# Powered ankle exoskeleton, right leg

**Who and why**
- Gait laboratories and teaching workshops want a powered ankle that they can program, measure with and repair themselves.
- It is worn over trousers and the wearer's own shoe.

**What it must do**
- Drive the ankle both ways: 60 N m peak, and 26 N m rated, in bursts through half-hour walking sessions.
- Reach 150°/s, and at least 25° each way from upright. It must never force the ankle past 35°.
- Report joint torque, joint angle, and heel and toe contact.

**Fit**
- Wearer up to 100 kg, calf up to 110 mm across.
- Shoe 285 mm long, 75 mm wide at the heel, 100 mm at the ball.
- Leg length adjusts over at least 70 mm with one hand tool. It comes off without tools.
- It raises the foot by 30 mm at most.
- Nothing stands further than 190 mm outward from the middle of the foot, or higher than 600 mm above the floor.
- At most 3.5 kg without the battery.

**Works with**
- A 24 V lithium pack on the torso, 29.4 V when full, with two 4 mm plugs. Drive power is 100 W.
- The laboratory's CAN host, and a hand-held latching stop that must cut motor power.

**Where it is used**
- Indoors, on level floors and treadmills, with dust and sweat. Nothing may get hot enough to hurt bare skin.

**Making and cost**
- 30 a year, by a small machine workshop. That number won't pay for moulds or dies, and one fitter assembles it with hand tools.
- A premium product: sound measurements and easy repair count for more than price.

The designer's answer:

## What 60 N m does to a leg

The wearer's weight goes through the shoe and sole to the floor, so the frame above the ankle carries little more than the joint's torque. The upper cuff's middle can stand 256 to 336 mm above the ankle. The shortest setting is the worst: 60 / 0.256 = 234 N on the leg. If both cuffs are equally soft, the lower one takes at most 60 x 0.111 / (0.296² + 0.111²) = 67 N.

At push-off the sole stands on its tip while the wearer stands on the ball of the foot. With 1,000 N, 60 N m puts these two forces 60 mm apart, and the whole torque runs along the foot as far as the ball.

## Motor on the ankle, frame on one side

A motor at the waist with pull cables would lighten the leg. On a 60 mm pulley radius the cable would carry 60 / 0.06 = 1,000 N through a bent sheath, and driving both ways takes two. Sheath friction would spoil the torque control. I put the motor on the ankle axis.

An upright on each side would take away most of the twist, but the inner one would stand where the other ankle swings past. One outer upright has to take that twist: the cuff's middle lies 86 mm inboard of the bar, so 234 N gives 20 N m.

## From half a newton metre to sixty

A flat 24 V, 100 W motor gives 0.22 N m rated and 0.5 N m peak at 10 A. A size 20 strain wave gear of 160:1, at 75% efficiency, makes 26 and 60 N m of that, and 4,000 rpm becomes 150°/s. A 30:1 planetary at 90% would need 60 / 27 = 2.2 N m from the motor, over four times this one's peak. The price of 160:1 is a joint that is stiff without power.

The output runs in one crossed roller ring, 50 x 66 x 8 mm. The cuff force acts 93 mm from it and tilts it with 22 N m. That is 234 + 2 x 22 / 0.058 = 990 N of static load, where such rings bear some 7 kN. The hub drives the foot bracket through six M4 screws on a 37 mm circle: 60 / (6 x 0.0185) = 540 N each.

## Measuring torque, not cuff forces

Gauges on the upright would also read the cuffs' shear and twist. I turn a thin tube into the gear housing instead, 54 mm inside and 56 mm outside, between the gear and the output bearing. The gear's reaction twists it. Cuff forces pass from link to bearing to foot and go round it. At 60 N m its shear stress is 60,000 x 28 / 130,700 = 13 MPa, or about 240 microstrain at 45°, which four rosettes can read.

A potentiometer reads the angle through an 80 to 20 tooth belt, so 60° of ankle uses 240° of its 340°. Two force sensors lie under the insole.

## Stopping at 30°

A lug on the foot bracket runs in an arc slot of the lower link and meets metal at 30° each way. Comparators cut the current at 11.3 A, which is 68 N m. At 46 mm radius that is 1,480 N on a face of 5.2 x 3 mm, or 95 MPa. Polyurethane buffers take the knock over the last 2°.

The spinning rotor can't be stopped through the gear's teeth. The drive board therefore brakes it electrically when the angle plus 68 ms of travel passes 29°. At 150°/s that happens at 19°.

## Torque inside a 24 mm sole

A plate under the whole foot, stiff enough alone, would be heavy. I use a 2.5 mm skin on a spine 8 mm wide, 17 mm deep in all, milled from 7075 aluminium in one piece with the arm to the bracket. At the ball the skin is 22 mm wide, and 60 N m gives 60,000 x 10 / 4,760 = 126 MPa against a yield near 500. The arm's blend is estimated at 156 MPa, to be tested. Two dowels 37 mm apart take the torque into the bracket with 60 / 0.037 = 1.6 kN each.

Round this sits a nylon sole with ribs every 14 mm and a closed 2.8 mm floor.

## Two slides and two cuffs

One 80 mm slide would leave one cuff at a fixed height. Two slides of 40 mm set both. A 30 x 8 mm bar runs in two channels, held by four M6 screws with one 4 mm key.

Twist governs the lower link. The end of its slot is estimated at 220 MPa with 196 N on the cuff, so some 260 MPa at 234 N. The upper shell is 3 mm sheet, 70 mm high; at its screw holes it sees 234 x 70.5 / (59.2 x 3² / 6) = 186 MPa.

## Power, cables and the stop

The boards need more room than the actuator's cover has, so they sit in a box above the upper cuff. The stop loop opens a relay and a transistor in series, while the logic stays on. The main board still needs a buzzer that sounds steadily for heat and in short beeps for a low pack, and the host has to be told of both. The main cable loops behind the upright to give slack for the slides and plugs in at both ends. A thinner one runs from the actuator to a pod on the sole.

## Thirty a year without moulds

Most loaded metal parts are milled or turned from 7075. The housing's seats and tube are turned in one chucking so that they run in line. Flat parts are laser-cut, and each shell is rolled from sheet of one thickness. Covers, box and sole are sintered nylon; the sole's cells open upward so that the powder pours out.

## Assembly and service

The gauges go on the bare housing first. Hub and bearing follow, then gear, motor, link, belt, covers and foot bracket. The foot section is built separately and joins with two screws and two dowels. Bar, cuffs and box come last. Keyed connectors let the motor cover come off with its socket.

## Check against the brief

**Drive.** 60 N m peak and 26 N m rated are met by calculation if the gear keeps its 75% and its catalogue, still to be checked, allows 60 N m at every step. The stresses are to be tested. The lower link's 260 MPa and the upper shell's 186 exceed the 160 or so that 7075 bears for 500 million reversals, so their life has to be worked out, and both thickened if it is short. 150°/s is the motor's rated speed at 24 V. It then generates about 0.05 x 419 = 21 V, which leaves little for the winding. A pack run down to 7 x 3 = 21 V would miss full speed, so the drive board must yet be made to call for a recharge at 24 V, at the cost of some running time; full speed at that voltage is to be tested. The motor is rated at 100 W. Bursts of 26 N m for half an hour are to be tested: the closed cover sheds an estimated 11 W with the housing at 41 °C, while the gear alone loses 0.22 x 419 x 0.25 = 23 W at rated torque and full speed. Continuous full output is therefore impossible.

**Range.** 25° is met if the ankle arrives there no faster than (29 - 25) / 0.068 = 59°/s. The stop at 30° meets the 35° limit under the drive's 68 N m, with 95 MPa against a yield near 500.

**Sensing.** Torque, angle and both contacts are reported; accuracy is to be tested.

**Fit.** Shoe: met, with a sole of 302 x 104 mm and 79 mm inside the heel. Calf: met, 126 mm between the upper pads; the lower cuff's 73 mm has to be tried over trousers. Length: met, 80 mm with one key. Removal: met, with a cam buckle and two hook-and-loop closures. For a 100 kg wearer the spine holds by calculation; the nylon sole is to be tested.

**Size and mass.** The foot is raised 24 mm, the actuator's plug stands 165 mm out, and the box reaches 546 mm at full length with the shank tilted 7°: all met. Mass without the harness is estimated at 2.7 to 3.1 kg, which meets the limit; it is to be weighed.

**Supply, stop and heat.** The connections are met: two 4 mm sockets and a rail that allows 31.1 V for the pack, and the host socket for CAN and stop. Bare skin stands 48 °C for some ten minutes, not for half an hour, so the housing has to stay under 43 °C, even while the motor's heat still soaks in. Motor and moving gear parts store about 550 x 0.5 = 275 J/°C; housing, link and motor flange store 367 x 0.93 = 340. The soak therefore takes the housing at most 275 / 615 = 45% of the way to the winding's temperature. The model still trips at 48 °C on the housing and 110 °C in the winding. It has to trip when the mean of the two reaches 43 °C, or the housing alone 41 °C, warn the wearer to stand still 3 °C before either, and lower its torque limit to 26 N m within a second. In that second 10 A can heat the winding, with some 80 g of copper, by 2.2 °C. At 26 N m it takes 3 V x 4.4 A = 13 W and gains 0.43 °C a second. The mean rises half as fast, so (2 x 3 - 2.2) / 0.43 leaves some eight seconds, as the housing warms a little too. All this shortens the bursts. How warm the box gets outside, over boards at up to 85 °C, has to be worked out. The soak, skin comfort, and the seals against dust and sweat, are to be tested.

**Making.** No moulds or dies: met. Hand assembly: not shown, as the eight clinch nuts need a press, or riveted nuts in their place. Cost: not costed.

**Weak spots.** If the main cable tears at speed, nothing brakes the rotor. The gear may ratchet and must be inspected. Whether the stop holds is open: its lug has to be worked out for the ratcheting torque, or the actuator given a relay that shorts the winding. Any loss of power in mid-step can leave the foot stiff and toe-down and make the wearer fall, so every walk is made in an overhead harness, which is packed with the exoskeleton. It is rated for falls of at least 110 kg, since a 100 kg wearer also carries the exoskeleton and the pack. That ties sessions to a rail, and the brief names none: walking on open floor is missed until the joint can come free without power. The buyer has to say whether each site has a rail that bears a fall; the model has neither rail nor harness, and this holds back its release. There is no holding brake, and no hinge for sideways roll. The pod hangs 6 mm above the floor and touches beyond 12° of roll. The hinge lies 58 mm above the shoe's underside, perhaps 30 mm below a typical ankle, so the frame shifts about 15 mm fore and aft on the leg at full swing. Trials must show whether to raise it and add a roll hinge.

design.py (build123d, millimetres) builds the pieces and their assembly, and ends with product, the parts list, where each made piece names the folder of its shop programs. Its other words: bodies: what moves as one, the first standing still; joins: how the copies of a body hold; joints: a tree, each at 0 in the pose drawn; holds_by: the pair that keeps a setting, or hand, or load; stops: copies that meet at the end of a range; couples: gears, screws, belts and cables; cables: drawn only; order: each copy with the way it comes from, and how far; show: about six seconds of the product at work; stands: false if it is held, hung or bolted down; mounted: what a wall, door or bench holds; bends: pressed aside as the other moves; carries: the load of its use; yearly: how many are made in a year; spec: the ratings, loads, sizes and flows of such a product; drives: what moves each axis; tools: tool points with their payload; unit: two parts of one bought reducer or screw. Part 1 of 4:

FILE: design.py
"""Powered ankle exoskeleton for the right leg: a strap-on sole, one strain wave actuator on the ankle axis
and a telescopic upright with two cuffs and the electronics box."""
from math import acos, atan2, copysign, cos, degrees, radians, sin, tan
from typing import NamedTuple

from build123d import *


# ---------------------------------------------------------------- skeleton
AXIS_Z = 82                          # ankle axis above the floor
BRACKET_Y = 61                       # outer face of the foot bracket from the middle of the foot
LEAN = 14                            # the shank leans forward
SWING = 30                           # each way from upright
LOWER_TRAVEL, UPPER_TRAVEL = (-30, 10), (-20, 20)
# Frames on the ankle axis: X forward, Y up the link, Z outward from the foot bracket.
HUB = Pos(0, -BRACKET_Y, AXIS_Z) * Rot(90, 0, 0)
SHANK = HUB * Rot(0, 0, -LEAN)

PITCH = {2.5: 0.45, 3: 0.5, 4: 0.7, 5: 0.8, 6: 1}
CLEAR = {2.5: 2.7, 3: 3.4, 4: 4.5, 5: 5.5, 6: 6.6}
LEAD_IN = 0.5
FIT = 0.04                           # play of a pilot, off the shaft
GEAR_FIT = 0.005                     # the same for the gear's pilots, which keep it running true within 0.02
PRESS, SLIP, SNUG = -0.02, 0.03, 0.01  # reamed holes for dowel pins
PRINT_PLAY = 0.6                     # between a sintered piece and what moves past it
UP, DOWN = (Align.CENTER, Align.CENTER, Align.MIN), (Align.CENTER, Align.CENTER, Align.MAX)


class Holes(NamedTuple):
    """A pattern of like holes. Each place is a mouth, with its -Z pointing into the piece."""
    places: list
    d: float
    depth: float
    tap: float = 0
    thread: float = 0
    sink: float = 0
    counterbore: tuple = ()
    reamed: bool = False
    pointed: bool = False  # it ends in the drill's cone


def circle_of(radius, angles):
    """Points on a circle; angles count from +Y toward +X."""
    return [(radius * sin(radians(a)), radius * cos(radians(a))) for a in angles]


def both_sides(*points):
    return [(side * x, y) for x, y in points for side in (1, -1)]


def from_above(points, z):
    return [Pos(x, y, z) for x, y in points]


def from_below(points, z):
    return [Pos(x, y, z) * Rot(180, 0, 0) for x, y in points]


def clearance(places, size, depth, **more):
    return Holes(places, CLEAR[size], depth, **more)


def countersunk(places, size, depth):
    return Holes(places, CLEAR[size], depth, sink=2.24 * size)  # ISO 10642


def tapped(places, size, thread, depth=None):
    return Holes(places, size - PITCH[size], depth or thread, size, thread)


def for_inserts(places, size, length):
    return Holes(places, size + 1, length + 1.5)


# ---------------------------------------------------------------- gear set: short-cup strain wave, size 20
RATIO = 160
RING_D, RING_BORE, RING_Z = 70, 51.8, (39, 45)
RING_BOLTS = circle_of(31, range(15, 360, 30))
CUP_D, CUP_TEETH_D, CUP_WALL, CUP_BOSS_D, CUP_PILOT_D = 50.8, 51.6, 0.5, 32, 16
CUP_Z, CUP_BOSS_Z = 31, 34
CUP_BOLTS = circle_of(12, range(0, 360, 40))
CAM_D, CAM_BORE, CAM_Z = 49.6, 20, (39.5, 44.7)
CAM_BOLTS = circle_of(13, range(45, 360, 90))

# ---------------------------------------------------------------- flat brushless motor, 24 V 100 W
MOTOR_D, BELL_D, MOTOR_Z, BELL_Z = 68, 60, (53, 91), 63
MOTOR_PILOT_D, SHAFT_D, SHAFT_FLAT, SHAFT_END = 22, 8, 3.5, 34.5
MOTOR_BOLTS = circle_of(21, (60, 180, 300))
MOTOR_TAB_W, MOTOR_TAB_R, MOTOR_TAB_Z = 16, 41.5, (54, 57)  # its terminals point down the shank

# ---------------------------------------------------------------- output bearing and seals
BEARING_BORE, BEARING_D, BEARING_Z = 50, 66, (13, 21)      # crossed roller ring 50 x 66 x 8
SEAL_BORE, SEAL_D, SEAL_Z = 55, 63, (7, 12)                # lip seal 55 x 63 x 5
RELIEF_D = 61                                              # shoulders touch the outer ring only
INNER_GROOVE, OUTER_GROOVE = (68.6, 0.7), (74, 1.15)       # diameter and depth, for O-rings 66 x 1 and 70 x 1.5
MOTOR_GROOVE, MOTOR_GROOVE_BORE = (58, 1.15), 54           # for an O-ring 54 x 1.5, round the motor's pilot and screws
NIP, INNER_NIP = 0.1, 0.2                                  # retainer and race disc stand off housing and hub, so that each clamps its ring

# ---------------------------------------------------------------- output hub and race disc
SPIGOT_D, SPIGOT_Z, PULLEY_SEAT_D, TRACK_Z = 28, -5, 44, 6
HUB_BORE, HUB_FLOOR, HUB_FACE, HUB_END = 24, 18, BEARING_Z[1] - INNER_NIP, 33.5
HUB_SEAT_D = BEARING_BORE + 0.008                          # k5
HUB_BOLT_R = 18.5
HUB_BOLTS, HUB_DOWEL = circle_of(HUB_BOLT_R, range(30, 360, 60)), circle_of(HUB_BOLT_R, [0])
DISC_D, DISC_BORE, DISC_T, DISC_BOLTS = 53, CUP_BOSS_D + 0.4, 3, circle_of(21, range(0, 360, 60))
# Turned profiles: radius, height, and the chamfer of that corner.
HUB_PROFILE = [(0, HUB_FLOOR), (HUB_BORE / 2, HUB_FLOOR), (HUB_BORE / 2, SPIGOT_Z, LEAD_IN), ((SPIGOT_D - FIT) / 2, SPIGOT_Z, LEAD_IN),
               ((SPIGOT_D - FIT) / 2, 0), (PULLEY_SEAT_D / 2, 0, LEAD_IN), (PULLEY_SEAT_D / 2, TRACK_Z), (SEAL_BORE / 2, TRACK_Z, LEAD_IN),
               (SEAL_BORE / 2, BEARING_Z[0], LEAD_IN), (HUB_SEAT_D / 2, BEARING_Z[0]), (HUB_SEAT_D / 2, HUB_FACE, LEAD_IN),
               (CUP_BOSS_D / 2, HUB_FACE), (CUP_BOSS_D / 2, CUP_Z, 0.3),
               ((CUP_PILOT_D - GEAR_FIT) / 2, CUP_Z), ((CUP_PILOT_D - GEAR_FIT) / 2, HUB_END, LEAD_IN), (0, HUB_END)]
HUB_CUP_HOLES = tapped(from_above(CUP_BOLTS, CUP_Z), 4, 10.2, 11.3)
HUB_DISC_HOLES = tapped(from_above(DISC_BOLTS, HUB_FACE), 3, 6, 7)
HUB_BRACKET_HOLES = tapped(from_below(HUB_BOLTS, 0), 4, 9.2, 10.5)
HUB_DOWEL_HOLE = Holes(from_below(HUB_DOWEL, 0), 4 + PRESS, 7.5, reamed=True)
DISC_HOLES = clearance(from_above(DISC_BOLTS, DISC_T), 3, DISC_T)

# ---------------------------------------------------------------- gear housing
CASE_R, FLANK_R, CASE_TOP = 52, 92, 64                     # the pear-shaped outline of housing, link and covers
HOUSING_Z, HOUSING_FLANGE_Z = (14, 43), 20
HOUSING_D, HOUSING_BORE, RELIEF_DEPTH = 77, 54, 0.5
TUBE_D, TUBE_Z, TUBE_BLEND, TUBE_FOOT_D = HOUSING_BORE + 2, (24, 33), 1.5, 81
GAUGE_ANGLES, GAUGE_SIZE = range(45, 360, 90), (7, 5, 0.3)  # opposite rosettes cancel the motor's weight
LUG_ANGLES, LUG_CIRCLE_R, LUG_R, LUG_BLEND = range(30, 360, 60), 39.5, 4, 4.5
LUG_BOLTS, RETAINER_BOLTS = circle_of(LUG_CIRCLE_R, LUG_ANGLES), circle_of(37, LUG_ANGLES)
LINK_BOLT_R = 46
LINK_BOLTS, LINK_DOWELS = both_sides(*circle_of(LINK_BOLT_R, (36, 100))), both_sides(*circle_of(LINK_BOLT_R, [68]))
COVER_BOLTS = both_sides(*circle_of(56, [30]), *circle_of(47, [114]))
POT_Y, POT_WAY, POT_SHIFT = 52.5, 14.5, 1                  # the potentiometer shifts so far each way to tension its belt
POT_BOLTS = both_sides((12.5, 50))
HOUSING_FLANGE_T = HOUSING_FLANGE_Z - HOUSING_Z[0]
HOUSING_RING_HOLES = tapped(from_above(RING_BOLTS, RING_Z[0]), 3, RING_Z[0] - TUBE_Z[1])
HOUSING_LUG_HOLES = tapped(from_above(LUG_BOLTS, HOUSING_Z[1]), 3, HOUSING_Z[1] - TUBE_Z[1])
HOUSING_RETAINER_HOLES = tapped(from_below(RETAINER_BOLTS, HOUSING_Z[0]), 3, 7.3, 8.3)
HOUSING_LINK_HOLES = tapped(from_below(LINK_BOLTS, HOUSING_Z[0]), 5, HOUSING_FLANGE_T)
HOUSING_DOWEL_HOLES = Holes(from_below(LINK_DOWELS, HOUSING_Z[0]), 4 + PRESS, HOUSING_FLANGE_T, reamed=True)
HOUSING_COVER_HOLES = clearance(from_below(COVER_BOLTS, HOUSING_Z[0]), 3, HOUSING_FLANGE_T)
HOUSING_POT_HOLES = tapped(from_below(POT_BOLTS, HOUSING_Z[0]), 3, HOUSING_FLANGE_T)

# ---------------------------------------------------------------- retainer, motor flange, cam hub
RETAINER_D, RETAINER_BOSS_D, RETAINER_SEAT_Z, RETAINER_BACK = 80, 68, 10.5, HOUSING_Z[0] - NIP
RETAINER_PROFILE = [(SEAL_D / 2, SEAL_Z[0], LEAD_IN), (RETAINER_BOSS_D / 2, SEAL_Z[0], LEAD_IN), (RETAINER_BOSS_D / 2, RETAINER_SEAT_Z),
                    (RETAINER_D / 2, RETAINER_SEAT_Z, 0.3), (RETAINER_D / 2, RETAINER_BACK, 0.3), (BEARING_D / 2, RETAINER_BACK, 0.2),
                    (BEARING_D / 2, BEARING_Z[0]), (RELIEF_D / 2, BEARING_Z[0]), (RELIEF_D / 2, SEAL_Z[1]), (SEAL_D / 2, SEAL_Z[1])]
RETAINER_HOLES = clearance(from_below(RETAINER_BOLTS, RETAINER_SEAT_Z), 3, RETAINER_BACK - RETAINER_SEAT_Z)
FLANGE_D, FLANGE_BODY_D, FLANGE_SEAT_Z, FLANGE_ROOM_D, FLANGE_ROOM_Z = 88, 73, 48, 68.4, 48.5  # its rim is cut back to the housing's lugs
FLANGE_PROFILE = [(RING_D / 2, HOUSING_Z[1], 0.3), (FLANGE_D / 2, HOUSING_Z[1], 0.3), (FLANGE_D / 2, FLANGE_SEAT_Z, 0.3), (FLANGE_BODY_D / 2, FLANGE_SEAT_Z),
                  (FLANGE_BODY_D / 2, MOTOR_Z[0], 2), (MOTOR_PILOT_D / 2, MOTOR_Z[0], LEAD_IN), (MOTOR_PILOT_D / 2, FLANGE_ROOM_Z),
                  (FLANGE_ROOM_D / 2, FLANGE_ROOM_Z), (FLANGE_ROOM_D / 2, RING_Z[1] + 0.3), (RING_D / 2, RING_Z[1] + 0.3)]
FLANGE_HOLES = clearance(from_above(LUG_BOLTS, FLANGE_SEAT_Z), 3, FLANGE_SEAT_Z - HOUSING_Z[1])
FLANGE_MOTOR_HOLES = countersunk(from_below(MOTOR_BOLTS, FLANGE_ROOM_Z), 4, MOTOR_Z[0] - FLANGE_ROOM_Z)
CAM_HUB_D, CAM_HUB_BOSS_D, CAM_HUB_Z, SET_SCREW_Z, SET_SCREW_ANGLES = 35, 15, 47.7, 37, (0, 90)
CAM_HUB_PROFILE = [(SHAFT_D / 2, SHAFT_END, 0.3), (CAM_HUB_BOSS_D / 2, SHAFT_END, 0.3), (CAM_HUB_BOSS_D / 2, CAM_Z[0]), ((CAM_BORE - GEAR_FIT) / 2, CAM_Z[0], LEAD_IN),
                   ((CAM_BORE - GEAR_FIT) / 2, CAM_Z[1]), (CAM_HUB_D / 2, CAM_Z[1], 0.3), (CAM_HUB_D / 2, CAM_HUB_Z, 0.3), (SHAFT_D / 2, CAM_HUB_Z, 0.3)]
CAM_HUB_HOLES = clearance(from_above(CAM_BOLTS, CAM_HUB_Z), 3, CAM_HUB_Z - CAM_Z[1], counterbore=(6.5, 1.5))  # flat seats leave the centring to the pilot
CAM_HUB_SET_HOLES = tapped([Rot(0, 0, a) * Pos(CAM_HUB_BOSS_D / 2, 0, SET_SCREW_Z) * Rot(0, 90, 0) for a in SET_SCREW_ANGLES], 3, CAM_HUB_BOSS_D / 2 - 2)

# ---------------------------------------------------------------- angle sensor: 2 mm pitch belt
# The end limit counts from the potentiometer's middle; the big pulley is turned to that, with the shank upright, before its bond sets.
BIG_TEETH, SMALL_TEETH, BIG_PULLEY_D, SMALL_PULLEY_D, TOOTH_GAP_D = 80, 20, 50.4, 12.2, 1.2
BELT_Z, BELT_T, PULLEY_Z, PULLEY_HUB_D, PULLEY_HUB_Z, PULLEY_SCREW_Z = (2.8, 5.8), 0.8, 2.3, 13.5, 11, 8.5
POT_PLATE_T, POT_PLATE_R, POT_EAR_R = 2, 8, 4.5
POT_D, POT_Z, POT_BUSH_D, POT_BUSH_Z, POT_SHAFT_D, POT_FLAT = 13, (HOUSING_FLANGE_Z + POT_PLATE_T, 33), 6, 12, 3, 1
POT_PEG, POT_PEG_D, POT_PINS = (0, -5.5), 1.5, (-9, 0, 30)

# ---------------------------------------------------------------- end stop
# At full swing a lug of the foot bracket meets the end of the link's slot, metal on metal, so that nothing takes the ankle further.
# The rotor's 11 to 19 J don't come here through the teeth: the drive board's end limit brakes the rotor itself, to rest by 29 degrees.
STOP_R, STOP_SLOT_W, STOP_LUG_W, STOP_LUG_HALF, STOP_LUG_Z = 46, 8.6, 7.6, 7.5, 13.4
STOP_SLOT_HALF, STOP_SLOT_CORNER, STOP_LUG_CORNER = SWING + STOP_LUG_HALF, 1.6, 1.2
# A buffer takes the knock of the last 2 degrees. It lies in a keyhole behind the slot's end, which the housing shuts;
# at the stop it is squeezed by 13%, with about 11 N m, and fills 82% of the keyhole.
BUFFER_W, BUFFER_T, BUFFER_HEAD_D, BUFFER_HEAD_X, BUFFER_PROUD = 5, 4, 7.4, 7.5, 1.6
KEYHOLE_W, KEYHOLE_Z = 6.2, 9
STOP_ENDS = [Rot(0, 0, side * STOP_SLOT_HALF) * Pos(0, -STOP_R) * Rot(0, 0, turn) for side, turn in ((1, 0), (-1, 180))]  # X points into the keyhole

# ---------------------------------------------------------------- covers
SENSOR_COVER_Z, SENSOR_COVER_T, SENSOR_COVER_RIM, SENSOR_BOSS_D = 0.5, 1.2, 2, 6.8
SLOT_PLAY = 0.4                                                                      # the cover stands back from the stop's slot
FELT_BORE, FELT_D, FELT_GROOVE, FELT_T = 46, 52, 1.5, 2.4                            # seals the sensor cover round the hub
COVER_WALL, COVER_BOSS_D, COVER_BOSS_H, GUARD_BORE, GUARD_T = 2, 8.4, 9, 63, 1.2
CAP_Z, CAP_D, CAP_BEVEL, DRUM_D, TERRACE_Z = 95, 57, 42, 68, 68
# Rows of the motor cover: height, then its radius at every 30 degrees from the upright toward the toes.
COVER_ROWS = [(20, 64, 61.5, 55, 52, 52, 52, 52, 52, 52, 52, 55, 61.5),
              (38, 64, 61, 54, 51, 50, 49.5, 49.5, 49.5, 50.5, 52, 55, 61.5),
              (54, 63, 59.5, 51.5, 48, 46.5, 46, 46, 46, 48, 52, 55, 60.5),
              (68, 61, 56, 47, 43, 42, 41.5, 41.5, 41.5, 44, 52, 54.5, 59),
              (82, 52, 47, 41, 38.5, 38, 37.5, 37.5, 37.5, 38.5, 45, 48, 51),
              (95, 36, 35.5, 35, 35, 35, 35, 35, 35, 35, 35.5, 36, 36)]
TERRACE = [(13, 0), (20, 72), (-72, 72), (-72, -16), (0, -6)]   # the step that the socket and the gland stand on
NOSE_W, NOSE_Y, NOSE_BOLTS = 41, (50, 72), both_sides((5.5, 68), (16.5, 68))  # the cover's nose is screwed to the upright
ACTUATOR_SOCKET, GLAND = (0, 46), (-41, 14)
GLAND_D, GLAND_NUT, GLAND_BOSS_D = 12, (15, 3), 20                # the lock nut lies in a hexagon of the cover
GLAND_AT = Pos(*GLAND, TERRACE_Z)
GLAND_NUT_AT = GLAND_AT * Pos(0, 0, -COVER_WALL - GLAND_NUT[1]) * Rot(0, 0, degrees(atan2(GLAND[1], GLAND[0])) + 30)
COVER_INSERTS = for_inserts(from_below(COVER_BOLTS, HOUSING_FLANGE_Z), 3, 6)
COVER_NOSE_HOLES = clearance(from_above(NOSE_BOLTS, HOUSING_FLANGE_Z + COVER_WALL), 3, COVER_WALL)
SENSOR_COVER_HOLES = countersunk(from_below(COVER_BOLTS, SENSOR_COVER_Z), 3, HOUSING_Z[0])
# The leads' connectors lie round the gear on the housing's flange: angle, radius, length, thickness, height
CONNECTORS = {"Phase": (149, 44, 20, 5, 11), "Hall": (-151, 44.5, 13, 4, 11.5), "Gauge": (-78, 46, 13, 4, 10), "Angle": (-48, 50.5, 13, 4, 6.5)}
PHASE_PITCH, GLUE_BED = 3.5, 0.1
THERMISTOR, THERMISTOR_ANGLE, THERMISTOR_R = (6, 3, 2), -132, 43  # on the same flange, the warm metal next to the ankle

# ---------------------------------------------------------------- upright
CHANNEL_W, GROOVE_W, LINK_Z, WEB_Z, CORNER_R = 36, 30, (6, 20), 17.5, 2.5
LINK_BORE, LINK_BLEND, CHANNEL_Y = 80.6, 12, (64.5, 154)
GROOVE_END, GROOVE_R = 73.5, 4                                      # the neck is solid up to the groove
LOWER_CLAMPS, UPPER_CLAMPS = (113, 136), (300, 323)
LOWER_LINER_BOLTS, UPPER_LINER_BOLTS = both_sides((10.5, 126), (10.5, 148)), both_sides((10.5, 273), (10.5, 281), (10.5, 289))
UPPER_LINK_Y, BOX_BOLTS = (268, 405), [(0, 376), (0, 399)]
BAR_W, BAR_Z, BAR_Y, BAR_CHAMFER = GROOVE_W - 0.06, (5.5, 13.5), (104, 354), 2
CLIP_Y = 206
CLIP_BOLTS = both_sides((8, CLIP_Y))
LINER_W, LINER_T, LOWER_LINER_Y, UPPER_LINER_Y = 29.6, 4, (120, 154), (268, 334)   # below its liner the lower web is solid
LOWER_RECESS_Y = LOWER_LINER_Y[0] - 0.5
BOX_WEB_Z, RECESS_R = 14, 6                                         # past its liner the upper web is thicker, for the box
HEAD_D, HEAD_H, CLAMP_LENGTH, CLAMP_THREAD, KEY_AF, KEY_DEPTH = 21, 4.5, 22, 11, 4, 2.5
CLAMP_PROFILE = [(0, -CLAMP_LENGTH), (3, -CLAMP_LENGTH, 0.8), (3, 0), (HEAD_D / 2, 0, 0.3), (HEAD_D / 2, HEAD_H, 1.5), (0, HEAD_H)]
CLAMP_PILOT = Holes([Pos(0, 0, HEAD_H)], KEY_AF, KEY_DEPTH + 0.7)
CLAMP_PLAY = (CLEAR[6] - 6) / 2
LOWER_SLOT = (LOWER_CLAMPS[0] + LOWER_TRAVEL[0] + CLAMP_PLAY, LOWER_CLAMPS[1] + LOWER_TRAVEL[1] - CLAMP_PLAY)
UPPER_SLOT = (UPPER_CLAMPS[0] + UPPER_TRAVEL[0] + CLAMP_PLAY, UPPER_CLAMPS[1] + UPPER_TRAVEL[1] - CLAMP_PLAY)
LINK_RING_T, WEB_T, BAR_T = HOUSING_Z[0] - LINK_Z[0], LINK_Z[1] - WEB_Z, BAR_Z[1] - BAR_Z[0]
LINK_BOLT_HOLES = clearance(from_below(LINK_BOLTS, LINK_Z[0]), 5, LINK_RING_T, counterbore=(9, 4))
LINK_DOWEL_HOLES = Holes(from_below(LINK_DOWELS, LINK_Z[0]), 4 + SNUG, LINK_RING_T, reamed=True)
LINK_COVER_HOLES = clearance(from_below(COVER_BOLTS, LINK_Z[0]), 3, LINK_RING_T)
LINK_NOSE_HOLES = tapped(from_above(NOSE_BOLTS, LINK_Z[1]), 3, 7, 8)
LINK_LINER_HOLES = countersunk(from_above(LOWER_LINER_BOLTS, LINK_Z[1]), 3, WEB_T)
UPPER_LINER_HOLES = countersunk(from_above(UPPER_LINER_BOLTS, LINK_Z[1]), 3, WEB_T)
UPPER_CLAMP_HOLES = clearance(from_above([(0, y) for y in UPPER_CLAMPS], LINK_Z[1]), 6, WEB_T)
UPPER_BOX_HOLES = tapped(from_above(BOX_BOLTS, LINK_Z[1]), 4, LINK_Z[1] - BOX_WEB_Z)
BAR_CLAMP_HOLES = clearance(from_above([(0, y) for y in LOWER_CLAMPS], BAR_Z[1]), 6, BAR_T)
BAR_CLIP_HOLES = tapped(from_above(CLIP_BOLTS, BAR_Z[1]), 3, BAR_T)
LOWER_LINER_THREADS = tapped(from_above(LOWER_LINER_BOLTS, LINER_T), 3, LINER_T)
UPPER_LINER_THREADS = tapped(from_above(UPPER_LINER_BOLTS, LINER_T), 3, LINER_T)
UPPER_LINER_CLAMP_HOLES = clearance(from_above([(0, y) for y in UPPER_CLAMPS], LINER_T), 6, LINER_T)
CARRIER_W, CARRIER_TAIL_W, CARRIER_STEP = 28, 13, (95, 6)           # the step passes the sensor cover
CABLE_D, CLIP_W, CLIP_WALL, CLIP_PLAY = 6.5, 7, 1.6, 0.4

# ---------------------------------------------------------------- cuffs: X forward, Y toward the other leg, Z up the shank
FLAP_T, PAD_T, WEBBING_T, FOLD_GAP, FOLD_FLAT = 2, 6, 1.5, 3.4, 5
CUFF_FRONT, CUFF_REAR, FLAP_ROOT = 15, 13, 16                       # the flat on the carrier
CUFF_BOLT_X, CUFF_BOSS_D, CUFF_SCREW = 8, 9, 12                     # the carrier's bosses reach through the flap and bear on the shell
CLINCH_D, CLINCH_H, CLINCH_SHANK = 7.9, 2, (5.4, 0.9)               # self-clinching nut M4
ANCHOR_T, ANCHOR_BAR_T, ANCHOR_CHEEK, ANCHOR_SLOT, RIVET_D, RIVET_Z = 5, 3, 4, 11, 3, (-5, 5)
PAD_PROUD, PAD_RISE = 7, 2                                          # the blue pad shows above the shell
PAD_GAP, PAD_TAB_H = 2, 41                                          # degrees from the shell's edge to the flap's pad, and that pad's height in the lower cuff
STRAP_RETURN = 45                                                   # degrees that the lower strap's free end lies back round the far side
ANCHOR_PANEL = (8, 25, 0.6)                                         # sunk between the lower anchor's two ridges
STRAP_WRAP, WASHER_D, WASHER_T = 10, 7, 0.5                         # the strap is riveted to the back of the shell, and reaches so many degrees further


class Cuff(NamedTuple):
    height: float          # middle, from the ankle axis
    carrier_y: tuple
    carrier_t: float
    clamps: tuple
    bolts: tuple           # from the ankle axis
    shell_r: float         # outside, at both rear corners
    shell_h: float
    shell_t: float
    back_flat: float       # widens the shell
    medial: float          # how far forward the shell reaches on the far side
    flap_r: float          # outside
    flap_h: float
    flap_drop: float
    flap_angle: float
    flap_corner: float
    strap_w: float
    fold_angle: float
    front_flat: float
    tongue: tuple          # the anchor's foot: angle of its tip, width there, angle of its rivets
    shin: tuple            # the shin pad: height, rise, angle to each side


UPPER_CUFF = Cuff(306, (278, 334), 8, UPPER_CLAMPS, (285, 327), 63, 70, 3, 18, 5, 58, 72, 3, 55, 9, 30, 50, 36, (8, 20, 21), (44, 2, 28))
LOWER_CUFF = Cuff(101, (83, 143), 16, LOWER_CLAMPS, (90, 112), 41, 42, 1.5, 6, 12, 38, 40, 1, 45, 4, 25, 40, 14, (2, 33, 13), (68, 16, 33))
CUFF_CLIP_ANGLE, CUFF_CLIP_RIVET, CUFF_CLIP_Z, CUFF_CLIP_TILT = 20, 38, 8, 18
# The cam buckle: X along the strap, Z outward from the strap's inside.
BUCKLE_LENGTH, BUCKLE_BASE, BUCKLE_CHEEK, BUCKLE_BAR_X = 27, 1.6, 2.5, 3.5
BUCKLE_PIVOT, BUCKLE_PIN_D, BUCKLE_HUB_R, BUCKLE_LEVER_T, BUCKLE_LEVER_X = (20, 6.3), 2.5, 4, 2, (4, 14)
BUCKLE_CAM, BUCKLE_CAM_R, BUCKLE_LIFT = (20.3, 3.2), 2, 90          # shut, the cam stands past centre and bites 0.3 into the webbing
TAIL_X, TAIL_SLOPE = (-8, 9), 60                                    # the strap's free end climbs out under the lever
PULL_D, PULL_LENGTH, PULL_CORD_D, PULL_EYE = 6, 15, 1.5, (6, 10)
PULL_AT = Pos(8, -14, 17.5) * Rot(-115, 0, 0)                       # the cord's line, from the tab up to its knot

# ---------------------------------------------------------------- electronics box: origin on the upper link, under the middle of the lid
BOX_W, BOX_H, BOX_Y, BOX_R = 120, 69, 395.5, 3
BOX_DEPTH, BOX_WALL, LID_T, LID_LIP, LID_CHAMFER = 37, 2, 3, 2, 1.5
LID_BOLTS, BOX_BOSS_D = both_sides((54, 28.5), (54, -28.5)), 9
PANEL_SOCKETS, ROCKER, LAMPS = [(0, -16.5), (-26.5, -16.5)], (45, 0.5), [(-44, -28), (-30, -29.5)]
SUPPLY_Y, SUPPLY_Z, SUPPLY_D = (12.5, -14), 28, 8
SOCKET_D, SOCKET_FLANGE, SOCKET_LENGTH, SOCKET_CUPS, PLUG_NOSE_D, PLUG_NOSE = 18, (22, 2), 14, (12, 4), 14, 11   # push-pull, size 3, M18 x 1
SOCKET_FLATS = 16.5                                                          # they keep it from turning in its panel
INSERT_FACE = SOCKET_FLANGE[1] - PLUG_NOSE - 0.2
KEY_W, KEY_H, MOTOR_KEYS, HOST_KEYS = 1.5, 0.8, [0], [-30, 30]               # neither plug enters the other's socket
MOTOR_CONTACTS, HOST_CONTACTS = [(0, 0), *circle_of(2.6, range(0, 360, 60)), *circle_of(5.2, range(0, 360, 24))], circle_of(3.5, range(0, 360, 60))
PLUG_W, PLUG_ELBOW, PLUG_TAIL, PLUG_BOOT, UPPER_PLUG_ANGLE, LOWER_PLUG_ANGLE = 20, 24, 35, 52, -101, 190
ROCKER_D, ROCKER_DEPTH, ROCKER_KEY = 20, 14, (2, 0.8)
ROCKER_TAB, ROCKER_TABS, RECEPTACLE = (4.8, 0.8, 7), [(0, -3.5), (0, 3.5)], (12, 4, 8)
BOX_PAD_W, BOX_PAD_T = 40, 4.5                                               # the floor is thicker on the link
BOARD_Z, BOARD_T, POST_D = 8, 1.6, 6.5
DRIVE_BOARD, DRIVE_BOARD_AT, MAIN_BOARD, MAIN_BOARD_AT, BOARD_EDGE = (50, 60), (24, 0), (46, 60), (-26, 0), 3.5
# Where the leads reach the boards, from each board's middle
MAIN_PLUGS = {"supply": (-9.5, 25.5), "switch": (9.5, 25.5), "motor rail": (16.5, 9), "bus": (17.5, -3), "host": (-17, -7), "lamps": (-6, -26)}
DRIVE_PLUGS = {"motor rail": (-21.5, 9), "bus": (-21.7, -3), "phases": (0, 25), "sensors": (7.3, -26.2)}
POLE, VH_PITCH, LAMP_PLUG_PITCH = 2.5, 3.96, 7.5                             # a pole of an XT30 plug from its middle; the phase plug is a JST VH
BOX_BOLT_HOLES = clearance(from_above([(x, y - BOX_Y) for x, y in BOX_BOLTS], BOX_PAD_T), 4, BOX_PAD_T)
BOX_LID_INSERTS = for_inserts(from_above(LID_BOLTS, BOX_DEPTH), 3, 6)
LID_HOLES = countersunk(from_above(LID_BOLTS, LID_T), 3, LID_T)
SUPPLY_HOLES = Holes([Pos(-BOX_W / 2, y, SUPPLY_Z) * Rot(0, -90, 0) for y in SUPPLY_Y], SUPPLY_D + 0.3, BOX_WALL)


def board_bolts(size, at=(0, 0)):
    return [(at[0] + i * (size[0] / 2 - BOARD_EDGE), at[1] + j * (size[1] / 2 - BOARD_EDGE)) for i in (1, -1) for j in (1, -1)]


BOX_BOARD_INSERTS = for_inserts(from_above(board_bolts(DRIVE_BOARD, DRIVE_BOARD_AT) + board_bolts(MAIN_BOARD, MAIN_BOARD_AT), BOARD_Z), 2.5, 4)

# ---------------------------------------------------------------- foot section, in the product's frame
HEEL_X, HEEL_R, WAIST_X, BALL_X, TOE_X = -33, 41, 20, 160, 228
SOLE_HALF = 52
TREAD_T, SOLE_TOP, INSOLE_T, INSOLE_END = 2, 22.5, 1.5, 208
# A pebble that takes 500 N in the middle of a cell stresses the floor with 34 MPa
SOLE_RIM, SOLE_DECK, SOLE_FLOOR, RIB_T, RIB_BLEND = 2.5, 1.5, 2.8, 1.2, 2
CELL_X, CELL_PITCH, CELLS = -63, 14, 21                                      # the first cell's middle
WIRE_D, WIRE_Z, WIRE_X = 4, 9.5, 49
UNDERPASS, UNDERPASS_Z = (34, 2), 3.8                                        # the heel sensor's lead passes under the arm
# The foot plate is a skin on a spine, in one piece with the arm that reaches out to the bracket
PLATE_T, PLATE_PLAY, PLATE_R, PLATE_LEDGE, PLATE_INSET = 2.5, 0.3, 5, 3, 2
PLATE_SKIN = [(-63, 12), (-25, 20), (55, 20), (150, 11), (194, 11), (204, 50), (TOE_X, 50)]
SPINE_W, SPINE_H, SPINE_BLEND = 8, 17, 6.5
# At push-off the sole stands on its tip and the wearer on the ball, so the spine carries the whole torque as far as the ball.
SPINE_DEPTHS = [(-57, 9), (-17, SPINE_H), (168, SPINE_H), (221, 6)]
BRACKET_W, BRACKET_T, BRACKET_R, BRACKET_FOOT, BRACKET_CORNER = 48, 8, 27, 4, 4
ARM_END, ARM_BORE = BRACKET_T - BRACKET_Y, (10, 42)
ARM_SIDE = [(23, ARM_END), (23, ARM_END + 9), (15, ARM_END + 14), (10.5, ARM_END + 24), (10.5, -SPINE_W / 2)]
PLATE_Z, FOOT_BOLT_Z = SOLE_TOP - PLATE_T, 13.5
PLATE_BOLTS = [(x, side * y) for x, y in ((-28, 12.5), (56, 13), (200, 10)) for side in (1, -1)]
FOOT_BOLTS, FOOT_DOWELS = both_sides((10.5, 0)), both_sides((18.5, 0))
SENSOR_X, SENSOR_D, SENSOR_T, SENSOR_TAIL = (-50, 165), 18.3, 0.4, 24
SENSOR_WAYS = [(x, -SENSOR_TAIL) for x in SENSOR_X]
CLAMP_PLATE = (34, 14, 2)
BAND_T, BAND_Z, BAND_CORNER, BAND_BOLT_ANGLES, BAND_BOLT_Z = 1.5, (3, 59), 4, (-12, 12), 11
POD_X, POD_OUT, POD_Z, POD_R, POD_WALL = (34, 79), 30, (6, 21), 22, 2        # it clears the floor until the foot rolls 12 degrees
POD_EAR_W, POD_EAR_T, POD_BOLTS_X, POD_BOLT_Z = 9.5, 5, (29, 84), 11
POD_SOCKET, POD_SOCKET_D, POD_PLUG = (48, -64), 7, (8, 18)
POD_EDGE, POD_TONGUE = 4, (63, 10, 6)                                        # the tongue's place, length and height
INSTEP_W, INSTEP_X, INSTEP_Z, INSTEP_TILT, INSTEP_H, INSTEP_R = 50, 119, 8.5, 11, 80.5, 48
INSTEP_SEAM, SEAM_GAP, SEAM_R = 50, 0.4, 10                                  # degrees that its near end is box-stitched to its inside
INSTEP_RETURN = 60                                                           # degrees that its free end lies back over the far side
SLOT_FRAME, SLOT_BARS, SLOT_BOLTS = (60, ANCHOR_BAR_T), [(0, 8), (11, 15), (19, 30)], both_sides((14, 4))
SLOT_PAD = (36, 10, 2)                                                       # holds the anchor off the sole, so that the strap passes behind it
INSTEP = Pos(INSTEP_X, 0, INSTEP_Z) * Rot(0, INSTEP_TILT, 0)
INSTEP_HALF = SOLE_HALF + WEBBING_T + FOLD_GAP + 0.3
SLOT_PLACES = [INSTEP * Rot(0, 0, turn) * Pos(0, -SOLE_HALF - SLOT_PAD[2], 0) * Rot(90, 0, 0) for turn in (0, 180)]
SLOT_HOLES = countersunk(from_above(SLOT_BOLTS, SLOT_FRAME[1]), 3, SLOT_FRAME[1])
PLATE_HOLES = countersunk(from_above(PLATE_BOLTS, SOLE_TOP), 3, PLATE_T)
ARM_FACE = Pos(0, ARM_END, FOOT_BOLT_Z) * Rot(90, 0, 0)
ARM_THREADS = tapped([ARM_FACE * Pos(*at) for at in FOOT_BOLTS], 5, 11.3, 12.8)
ARM_DOWEL_HOLES = Holes([ARM_FACE * Pos(*at) for at in FOOT_DOWELS], 4 + PRESS, 7.5, reamed=True, pointed=True)
ARM_HOLLOW = Holes([ARM_FACE], *ARM_BORE, pointed=True)
BRACKET_HUB_HOLES = countersunk(from_below(HUB_BOLTS, -BRACKET_T), 4, BRACKET_T)
BRACKET_DOWEL_HOLE = Holes(from_above(HUB_DOWEL, 0), 4 + SLIP, BRACKET_T, reamed=True)
BRACKET_FOOT_DOWEL_HOLES = Holes(from_below([(x, FOOT_BOLT_Z - AXIS_Z) for x, _ in FOOT_DOWELS], -BRACKET_T), 4 + SNUG, 6.5, reamed=True)
BRACKET_FOOT_HOLES = clearance(from_above([(x, FOOT_BOLT_Z - AXIS_Z) for x, _ in FOOT_BOLTS], 0), 5, BRACKET_T)
SOLE_PLATE_INSERTS = for_inserts(from_above(PLATE_BOLTS, PLATE_Z), 3, 6)
SOLE_BAND_INSERTS = for_inserts([Pos(HEEL_X, 0, BAND_BOLT_Z) * Rot(0, 0, a) * Pos(-HEEL_R, 0, 0) * Rot(0, -90, 0) for a in BAND_BOLT_ANGLES], 4, 6)
SOLE_POD_INSERTS = for_inserts([Pos(x, -SOLE_HALF, POD_BOLT_Z) * Rot(90, 0, 0) for x in POD_BOLTS_X], 4, 6)
POD_HOLES = clearance([place * Pos(0, 0, POD_EAR_T) for place in SOLE_POD_INSERTS.places], 4, POD_EAR_T)
SOLE_SLOT_INSERTS = for_inserts([side * Pos(x, y) for side in SLOT_PLACES for x, y in SLOT_BOLTS], 3, 6)


# ================================================================ features that many pieces share
def drill(*patterns):
    """Cuts patterns of holes into the piece that is being built."""
    for holes in patterns:
        with Locations(*holes.places):
            Cylinder(holes.d / 2, holes.depth, align=DOWN, mode=Mode.SUBTRACT)
            if holes.tap:
                Cylinder(holes.tap / 2, holes.thread, align=DOWN, mode=Mode.SUBTRACT)
            if holes.sink:
                Cone(holes.d / 2, holes.sink / 2, (holes.sink - holes.d) / 2, align=DOWN, mode=Mode.SUBTRACT)
            if holes.counterbore:
                Cylinder(holes.counterbore[0] / 2, holes.counterbore[1], align=DOWN, mode=Mode.SUBTRACT)
            if holes.pointed:
                with Locations((0, 0, -holes.depth)):
                    Cone(0, holes.d / 2, 0.3 * holes.d, align=DOWN, mode=Mode.SUBTRACT)


def socket_outline(play=0):
    with BuildSketch() as outline:
        Circle((SOCKET_D + play) / 2)
        Rectangle(SOCKET_FLATS + play, 2 * SOCKET_D, mode=Mode.INTERSECT)
    return outline.sketch


def chamfered(profile):
    """The corners of a profile, with its chamfers cut."""
    corners = []
    for k, (r, z, *size) in enumerate(profile):
        here = Vector(r, z)
        neighbours = (profile[k - 1], profile[(k + 1) % len(profile)])
        corners += [here + (Vector(n[:2]) - here).normalized() * size[0] for n in neighbours] if size else [here]
    return [(p.X, p.Y) for p in corners]


def section(profile):
    """Half the section of a round piece."""
    with BuildSketch(Plane.XZ) as half:
        Polygon(*chamfered(profile), align=None)
    return half.sketch


def round_bar(d, z0, z1, at=(0, 0), mode=Mode.ADD):
    with Locations((*at, z0)):
        Cylinder(d / 2, z1 - z0, align=UP, mode=mode)


def pad(sketch, z0, z1, mode=Mode.ADD):
    """Extrudes a sketch between two heights."""
    extrude(Pos(0, 0, z0) * sketch, z1 - z0, dir=(0, 0, 1), mode=mode)


def oblong(width, span, radius=0):
    """A rectangle that spans two heights on the Y axis."""
    with BuildSketch() as shape:
        with Locations((0, sum(span) / 2)):
            RectangleRounded(width, span[1] - span[0], radius) if radius else Rectangle(width, span[1] - span[0])
    return shape.sketch


def slot(width, span):
    """A slot between two centres on the Y axis."""
    with BuildSketch() as shape:
        with Locations((0, sum(span) / 2)):
            SlotCenterToCenter(span[1] - span[0], width, rotation=90)
    return shape.sketch


def sector(radius, width, angles):
    """Part of a ring; angles count from +Y toward +X."""
    with BuildSketch() as shape:
        with BuildLine():
            inner = CenterArc((0, 0), radius - width / 2, 90 - angles[1], angles[1] - angles[0])
            outer = CenterArc((0, 0), radius + width / 2, 90 - angles[1], angles[1] - angles[0])
            Line(inner @ 0, outer @ 0)
            Line(inner @ 1, outer @ 1)
        make_face()
    return shape.sketch


def annulus(bore, d):
    with BuildSketch() as shape:
        Circle(d / 2)
        Circle(bore / 2, mode=Mode.SUBTRACT)
    return shape.sketch


class Strip(NamedTuple):
    """Sheet that is bent about Z. Its path follows the middle of the sheet: a flat is a length, a bend is (angle to the left, inside radius)."""
    start: tuple
    heading: float
    thickness: float
    width: float
    path: list
    holes: list = []       # distance along the path, height, diameter
    corner: float = 0
    tab: tuple = ()        # the start of its path, and by how much that is cut down from above

    def length(self, step):
        return radians(abs(step[0])) * (step[1] + self.thickness / 2) if isinstance(step, tuple) else step

    def station(self, steps, part=0):
        """The distance along the path to the end of so many steps, and a part of the next."""
        return sum(map(self.length, self.path[:steps])) + (part and part * self.length(self.path[steps]))

    def at(self, distance):
        """The place that far along the path: X runs on, Y points to the left."""
        place = Pos(*self.start) * Rot(0, 0, self.heading)
        for step in self.path:
            run = max(min(distance, self.length(step)), 0)
            if isinstance(step, tuple):
                radius = copysign(step[1] + self.thickness / 2, step[0])
                place = place * Pos(0, radius) * Rot(0, 0, degrees(run / radius)) * Pos(0, -radius)
            else:
                place = place * Pos(run, 0)
            distance -= run
        return place

    def mouths(self, side, holes=None):
        """The mouths of its holes on the left (1) or right (-1) face."""
        return [self.at(s) * Pos(0, side * self.thickness / 2, z) * Rot(-90 * side, 0, 0) for s, z, _ in holes or self.holes]


def make_strip(strip):
    def edge(side, steps, part=0):
        return (strip.at(strip.station(steps, part)) * Pos(0, side * strip.thickness / 2)).position

    count = len(strip.path)
    with BuildPart() as piece:
        with BuildSketch():
            with BuildLine():
                for side in (1, -1):
                    for k, step in enumerate(strip.path):
                        if isinstance(step, tuple):
                            ThreePointArc(edge(side, k), edge(side, k, 0.5), edge(side, k + 1))
                        else:
                            Line(edge(side, k), edge(side, k + 1))
                for k in (0, count):
                    Line(edge(1, k), edge(-1, k))
            make_face()
        extrude(amount=strip.width / 2, both=True)
        ends = [strip.at(strip.station(k)) * Pos(0, 0, side * strip.width / 2) for k in (0, count) for side in (1, -1)]
        if strip.tab:
            path, drop = strip.tab
            add(Pos(0, 0, strip.width / 2) * make_strip(Strip(strip.start, strip.heading, strip.thickness, 2 * drop, path)), mode=Mode.SUBTRACT)
            ends = [ends[0] * Pos(0, 0, -drop), strip.at(sum(map(strip.length, path))) * Pos(0, 0, strip.width / 2), *ends[1:]]
        if strip.corner:
            fillet([piece.edges().sort_by_distance(end.position)[0] for end in ends], strip.corner)
        for mouth, (_, _, d) in zip(strip.mouths(1), strip.holes):
            drill(Holes([mouth * Pos(0, 0, 1)], d, strip.thickness + 2))
    return piece.part


# ================================================================ actuator
def case_outline(inset=0):
    offset, fall = FLANK_R - CASE_R, FLANK_R - CASE_TOP
    rise = (offset ** 2 - fall ** 2) / (2 * fall)
    turn = degrees(atan2(rise, offset))
    with BuildSketch() as outline:
        with BuildLine():
            CenterArc((0, 0), CASE_R - inset, 180, 180)
            CenterArc((-offset, 0), FLANK_R - inset, 0, turn)
            CenterArc((0, rise), CASE_TOP - rise - inset, turn, 180 - 2 * turn)
            CenterArc((offset, 0), FLANK_R - inset, 180 - turn, turn)
        make_face()
    return outline.sketch


def housing_body():
    with BuildSketch() as body:
        Circle(HOUSING_D / 2)
        with Locations(*LUG_BOLTS):
            Circle(LUG_R)
        fillet(body.vertices().filter_by(lambda v: len([e for e in body.edges() if e.distance_to(v) < 1e-4 and e.radius == LUG_R]) == 1
                                         and abs(Vector(v).length - HOUSING_D / 2) < 1e-4), LUG_BLEND)
    return body.sketch


def pot_slot():
    return slot(POT_WAY, (POT_Y - POT_SHIFT, POT_Y + POT_SHIFT))


def make_gear_housing():
    z0, z1 = HOUSING_Z
    with BuildPart() as housing:
        pad(case_outline(), z0, HOUSING_FLANGE_Z)
        pad(housing_body(), HOUSING_FLANGE_Z, z1)
        revolve(section([(0, z0), (INNER_GROOVE[0] / 2, z0), (INNER_GROOVE[0] / 2, z0 + INNER_GROOVE[1]), (BEARING_D / 2, z0 + INNER_GROOVE[1], 0.3),
                         (BEARING_D / 2, BEARING_Z[1]), (RELIEF_D / 2, BEARING_Z[1]), (RELIEF_D / 2, BEARING_Z[1] + RELIEF_DEPTH),
                         (HOUSING_BORE / 2, BEARING_Z[1] + RELIEF_DEPTH), (HOUSING_BORE / 2, RING_Z[0]), (RING_D / 2, RING_Z[0]),
                         (RING_D / 2, z1 - OUTER_GROOVE[1], 0.3), (OUTER_GROOVE[0] / 2, z1 - OUTER_GROOVE[1]), (OUTER_GROOVE[0] / 2, z1), (0, z1)]),
                Axis.Z, mode=Mode.SUBTRACT)
        with BuildSketch(Plane.XZ):  # the waist that leaves the torque tube
            with Locations((TUBE_D / 2, TUBE_Z[0])):
                RectangleRounded(CASE_R, TUBE_Z[1] - TUBE_Z[0], TUBE_BLEND, align=(Align.MIN, Align.MIN))
        revolve(axis=Axis.Z, mode=Mode.SUBTRACT)
        pad(annulus(TUBE_FOOT_D, 2 * CASE_R), HOUSING_FLANGE_Z, TUBE_Z[0], Mode.SUBTRACT)
        pad(pot_slot(), z0, HOUSING_FLANGE_Z, Mode.SUBTRACT)
        drill(HOUSING_RING_HOLES, HOUSING_LUG_HOLES, HOUSING_RETAINER_HOLES, HOUSING_LINK_HOLES, HOUSING_DOWEL_HOLES, HOUSING_COVER_HOLES, HOUSING_POT_HOLES)
    return housing.part


def make_output_hub():
    with BuildPart() as hub:
        revolve(section(HUB_PROFILE), Axis.Z)
        drill(HUB_CUP_HOLES, HUB_DISC_HOLES, HUB_BRACKET_HOLES, HUB_DOWEL_HOLE)
    return hub.part


def make_race_disc():
    with BuildPart() as disc:
        pad(annulus(DISC_BORE, DISC_D), 0, DISC_T)
        drill(DISC_HOLES)
    return disc.part


def make_bearing_retainer():
    with BuildPart() as retainer:
        revolve(section(RETAINER_PROFILE), Axis.Z)
        drill(RETAINER_HOLES)
    return retainer.part


def make_motor_flange():
    with BuildPart() as flange:
        revolve(section(FLANGE_PROFILE), Axis.Z)
        pad(housing_body(), HOUSING_Z[1], MOTOR_Z[0], Mode.INTERSECT)
        pad(annulus(MOTOR_GROOVE_BORE, MOTOR_GROOVE[0]), MOTOR_Z[0] - MOTOR_GROOVE[1], MOTOR_Z[0], Mode.SUBTRACT)
        drill(FLANGE_HOLES, FLANGE_MOTOR_HOLES)
    return flange.part


def make_cam_hub():
    with BuildPart() as hub:
        revolve(section(CAM_HUB_PROFILE), Axis.Z)
        drill(CAM_HUB_HOLES, CAM_HUB_SET_HOLES)
    return hub.part


def pot_plate_outline():
    ear_x, ear_y = POT_BOLTS[0][0], POT_BOLTS[0][1] - POT_Y
    with BuildSketch() as outline:
        Circle(POT_PLATE_R)
        add(oblong(2 * (ear_x + POT_EAR_R), (-POT_PLATE_R - POT_SHIFT, ear_y + POT_EAR_R + POT_SHIFT), POT_EAR_R))
        fillet(outline.vertices().filter_by_position(Axis.X, -POT_PLATE_R, POT_PLATE_R).filter_by_position(Axis.Y, 0, POT_PLATE_R), CORNER_R)
        Circle(POT_BUSH_D / 2 + 0.1, mode=Mode.SUBTRACT)
        with Locations(POT_PEG):
            Circle(POT_PEG_D / 2 + 0.25, mode=Mode.SUBTRACT)
        for x, _ in POT_BOLTS:
            add(Pos(x, ear_y) * slot(CLEAR[3], (-POT_SHIFT, POT_SHIFT)), mode=Mode.SUBTRACT)
    return outline.sketch


def make_potentiometer_plate():
    with BuildPart() as plate:
        pad(pot_plate_outline(), 0, POT_PLATE_T)
    return plate.part

def cover_body(wall=0):
    """The motor cover's outer body, or with a wall the room inside it."""
    with BuildPart() as body:
        for z, *radii in COVER_ROWS:
            with BuildSketch(Plane.XY.offset(z - (wall if z == CAP_Z else 0))):
                with BuildLine():
                    Spline([circle_of(r - wall, [30 * k])[0] for k, r in enumerate(radii)], periodic=True)
                make_face()
        loft()
        with BuildSketch(Plane.XY.offset(TERRACE_Z - wall)):
            Polygon(*TERRACE, align=None)
            if wall:
                offset(amount=wall, kind=Kind.INTERSECTION)
            Circle(DRUM_D / 2 - wall, mode=Mode.SUBTRACT)
        extrude(amount=CAP_Z, dir=(0, 0, 1), mode=Mode.SUBTRACT)
        rim, top = (CAP_D / 2, CAP_Z - wall), CAP_Z + 1
        bevel = (rim[0] + CASE_R * cos(radians(CAP_BEVEL)), rim[1] - CASE_R * sin(radians(CAP_BEVEL)))
        revolve(section([rim, bevel, (bevel[0], top), (rim[0], top)]), Axis.Z, mode=Mode.SUBTRACT)
    return body.part


def make_motor_cover():
    with BuildPart() as cover:
        add(cover_body())
        pad(oblong(NOSE_W, NOSE_Y, COVER_BOSS_D / 2), HOUSING_FLANGE_Z, HOUSING_FLANGE_Z + COVER_WALL)
        with BuildPart(mode=Mode.SUBTRACT):
            add(cover_body(COVER_WALL))
            pad(annulus(GUARD_BORE, GUARD_BORE + 2 * GUARD_T), BELL_Z, CAP_Z, Mode.SUBTRACT)  # a skirt keeps the leads off the rotor
            for at in COVER_BOLTS:
                with Locations(Pos(*at, HOUSING_FLANGE_Z) * Rot(0, 0, degrees(atan2(at[1], at[0])))):  # a boss, webbed to the wall
                    Cylinder(COVER_BOSS_D / 2, COVER_BOSS_H, align=UP, mode=Mode.SUBTRACT)
                    Box(COVER_BOSS_D, COVER_BOSS_D - 2, COVER_BOSS_H, align=(Align.MIN, Align.CENTER, Align.MIN), mode=Mode.SUBTRACT)
            round_bar(GLAND_BOSS_D, GLAND_NUT_AT.position.Z, TERRACE_Z, GLAND, Mode.SUBTRACT)
        with BuildSketch(Plane(GLAND_NUT_AT * Pos(0, 0, GLAND_NUT[1]))):
            RegularPolygon(GLAND_NUT[0] / 2 + 0.2, 6, major_radius=False)
        extrude(amount=-2 * GLAND_NUT[1], mode=Mode.SUBTRACT)
        pad(Pos(*ACTUATOR_SOCKET) * Rot(0, 0, LOWER_PLUG_ANGLE) * socket_outline(0.3), TERRACE_Z - COVER_WALL, TERRACE_Z, Mode.SUBTRACT)
        drill(COVER_INSERTS, COVER_NOSE_HOLES, Holes([GLAND_AT], GLAND_D + 0.3, COVER_WALL))
    return cover.part


def stop_slot(more=0):
    """The arc that the bracket's lug runs in."""
    with BuildSketch() as arc:
        add(sector(STOP_R, STOP_SLOT_W, (180 - STOP_SLOT_HALF, 180 + STOP_SLOT_HALF)))
        fillet(arc.vertices(), STOP_SLOT_CORNER)
        if more:
            offset(amount=more)
    return arc.sketch


def keyhole(neck=KEYHOLE_W, head=BUFFER_HEAD_D, proud=BUFFER_PROUD):
    """A round head, and a neck that reaches out past the slot's end."""
    with BuildSketch() as outline:
        with Locations((BUFFER_HEAD_X, 0)):
            Circle(head / 2)
            Rectangle(BUFFER_HEAD_X + proud, neck, align=(Align.MAX, Align.CENTER))
    return outline.sketch


def buffer_outline():
    """Narrower than its keyhole, so that it can bulge."""
    return keyhole(BUFFER_W, BUFFER_HEAD_D - FIT)


def make_stop_buffer():
    with BuildPart() as buffer:
        pad(buffer_outline(), 0, BUFFER_T)
    return buffer.part


def make_sensor_cover():
    inside = SENSOR_COVER_Z + SENSOR_COVER_T
    with BuildPart() as cover:
        pad(case_outline(), SENSOR_COVER_Z, LINK_Z[0])
        pad(case_outline(SENSOR_COVER_RIM), inside, LINK_Z[0], Mode.SUBTRACT)
        for at in COVER_BOLTS:
            round_bar(SENSOR_BOSS_D, inside, LINK_Z[0], at)
        pad(stop_slot(SENSOR_COVER_T + SLOT_PLAY), inside, LINK_Z[0])  # a wall shuts the stop's slot off from the belt
        pad(stop_slot(SLOT_PLAY), SENSOR_COVER_Z, LINK_Z[0], Mode.SUBTRACT)
        round_bar(PULLEY_SEAT_D + 2 * PRINT_PLAY, SENSOR_COVER_Z, inside, mode=Mode.SUBTRACT)
        drill(SENSOR_COVER_HOLES)
    return cover.part


# ================================================================ upright
def link_outline():
    with BuildSketch() as outline:
        with Locations((CASE_R - FLANK_R, 0)):
            Circle(FLANK_R)
        with Locations((FLANK_R - CASE_R, 0)):
            Circle(FLANK_R, mode=Mode.INTERSECT)
        add(oblong(2 * FLANK_R, (-FLANK_R, 0)), mode=Mode.SUBTRACT)
        Circle(CASE_R)
        add(oblong(CHANNEL_W, (0, CHANNEL_Y[1])))
        fillet(outline.vertices().filter_by_position(Axis.Y, CHANNEL_Y[0], FLANK_R), LINK_BLEND)
        fillet(outline.vertices().group_by(Axis.Y)[-1], CORNER_R)
    return outline.sketch


def lower_groove(start):
    """The groove from a height on, out through the link's top."""
    return oblong(GROOVE_W, (start, CHANNEL_Y[1] + 3 * GROOVE_R), GROOVE_R)


def make_lower_link():
    with BuildPart() as link:
        pad(link_outline(), *LINK_Z)
        pad(oblong(2 * FLANK_R, (-FLANK_R, CHANNEL_Y[0])), HOUSING_Z[0], LINK_Z[1], Mode.SUBTRACT)
        round_bar(LINK_BORE, *LINK_Z, mode=Mode.SUBTRACT)
        pad(pot_slot(), *LINK_Z, Mode.SUBTRACT)
        pad(lower_groove(GROOVE_END), LINK_Z[0], BAR_Z[1], Mode.SUBTRACT)
        pad(lower_groove(LOWER_RECESS_Y), BAR_Z[1], WEB_Z, Mode.SUBTRACT)
        pad(slot(CLEAR[6], LOWER_SLOT), *LINK_Z, Mode.SUBTRACT)
        pad(stop_slot(), *LINK_Z, Mode.SUBTRACT)
        for end in STOP_ENDS:
            pad(end * keyhole(), KEYHOLE_Z, HOUSING_Z[0], Mode.SUBTRACT)
        drill(LINK_BOLT_HOLES, LINK_DOWEL_HOLES, LINK_COVER_HOLES, LINK_NOSE_HOLES, LINK_LINER_HOLES)
    return link.part


def upper_link_outline():
    return oblong(CHANNEL_W, UPPER_LINK_Y, CORNER_R)


def liner_recess():
    return oblong(GROOVE_W, (UPPER_LINER_Y[0] - 2 * RECESS_R, UPPER_LINER_Y[1] + RECESS_R), RECESS_R)


def make_upper_link():
    with BuildPart() as link:
        pad(upper_link_outline(), *LINK_Z)
        pad(oblong(GROOVE_W, UPPER_LINK_Y), LINK_Z[0], BOX_WEB_Z, Mode.SUBTRACT)
        pad(liner_recess(), BOX_WEB_Z, WEB_Z, Mode.SUBTRACT)
        drill(UPPER_LINER_HOLES, UPPER_CLAMP_HOLES, UPPER_BOX_HOLES)
    return link.part


def bar_outline():
    return oblong(BAR_W, BAR_Y, GROOVE_R)


def make_slide_bar():
    with BuildPart() as bar:
        pad(bar_outline(), *BAR_Z)
        chamfer(bar.edges().group_by(Axis.Z)[-1], BAR_CHAMFER)
        pad(slot(CLEAR[6], UPPER_SLOT), *BAR_Z, Mode.SUBTRACT)
        drill(BAR_CLAMP_HOLES, BAR_CLIP_HOLES)
    return bar.part


def lower_liner_outline():
    with BuildSketch() as outline:
        add(oblong(LINER_W, LOWER_LINER_Y, GROOVE_R))
        add(slot(CLEAR[6] + 0.4, LOWER_SLOT), mode=Mode.SUBTRACT)
    return outline.sketch


def make_lower_liner():
    with BuildPart() as liner:
        pad(lower_liner_outline(), 0, LINER_T)
        drill(LOWER_LINER_THREADS)
    return liner.part


def make_upper_liner():
    with BuildPart() as liner:
        pad(oblong(LINER_W, UPPER_LINER_Y, CORNER_R), 0, LINER_T)
        drill(UPPER_LINER_THREADS, UPPER_LINER_CLAMP_HOLES)
    return liner.part


def make_clamp_screw():
    with BuildPart() as screw:
        revolve(section(CLAMP_PROFILE), Axis.Z)
        drill(CLAMP_PILOT)
        with BuildSketch(Plane.XY.offset(HEAD_H)):
            RegularPolygon(KEY_AF / 2 + 0.02, 6, major_radius=False)
        extrude(amount=-KEY_DEPTH, mode=Mode.SUBTRACT)
    return screw.part


def cuff_bolts(cuff):
    return both_sides(*[(CUFF_BOLT_X, y) for y in cuff.bolts])


def carrier_holes(cuff):
    """The threads for the clamp screws, and the seats of the shell's screws. The carrier lies on the bar with z = 0."""
    depth = cuff.carrier_t + FLAP_T
    seat = depth + cuff.shell_t + CLINCH_H - CUFF_SCREW
    return (tapped(from_above([(0, y) for y in cuff.clamps], 0), 6, *((9.2, 11) if cuff.carrier_t > 10 else (cuff.carrier_t,))),
            clearance(from_above(cuff_bolts(cuff), 0), 4, depth, counterbore=(8, seat)))


def carrier_outline(cuff):
    """Full width round the shell's screws, and a narrow tail to a clamp screw that lies beyond them."""
    low, high = cuff.carrier_y
    shoulder = cuff.bolts[1] + cuff.bolts[0] - low
    with BuildSketch() as outline:
        add(oblong(CARRIER_W, (low, shoulder), CORNER_R))
        if high > shoulder:
            add(oblong(CARRIER_TAIL_W, (low, high), CORNER_R))
            fillet(outline.vertices().filter_by(lambda v: abs(v.Y - shoulder) < 1e-4 and abs(v.X) < CARRIER_TAIL_W / 2 + 1e-4), GROOVE_R + LEAD_IN)
    return outline.sketch
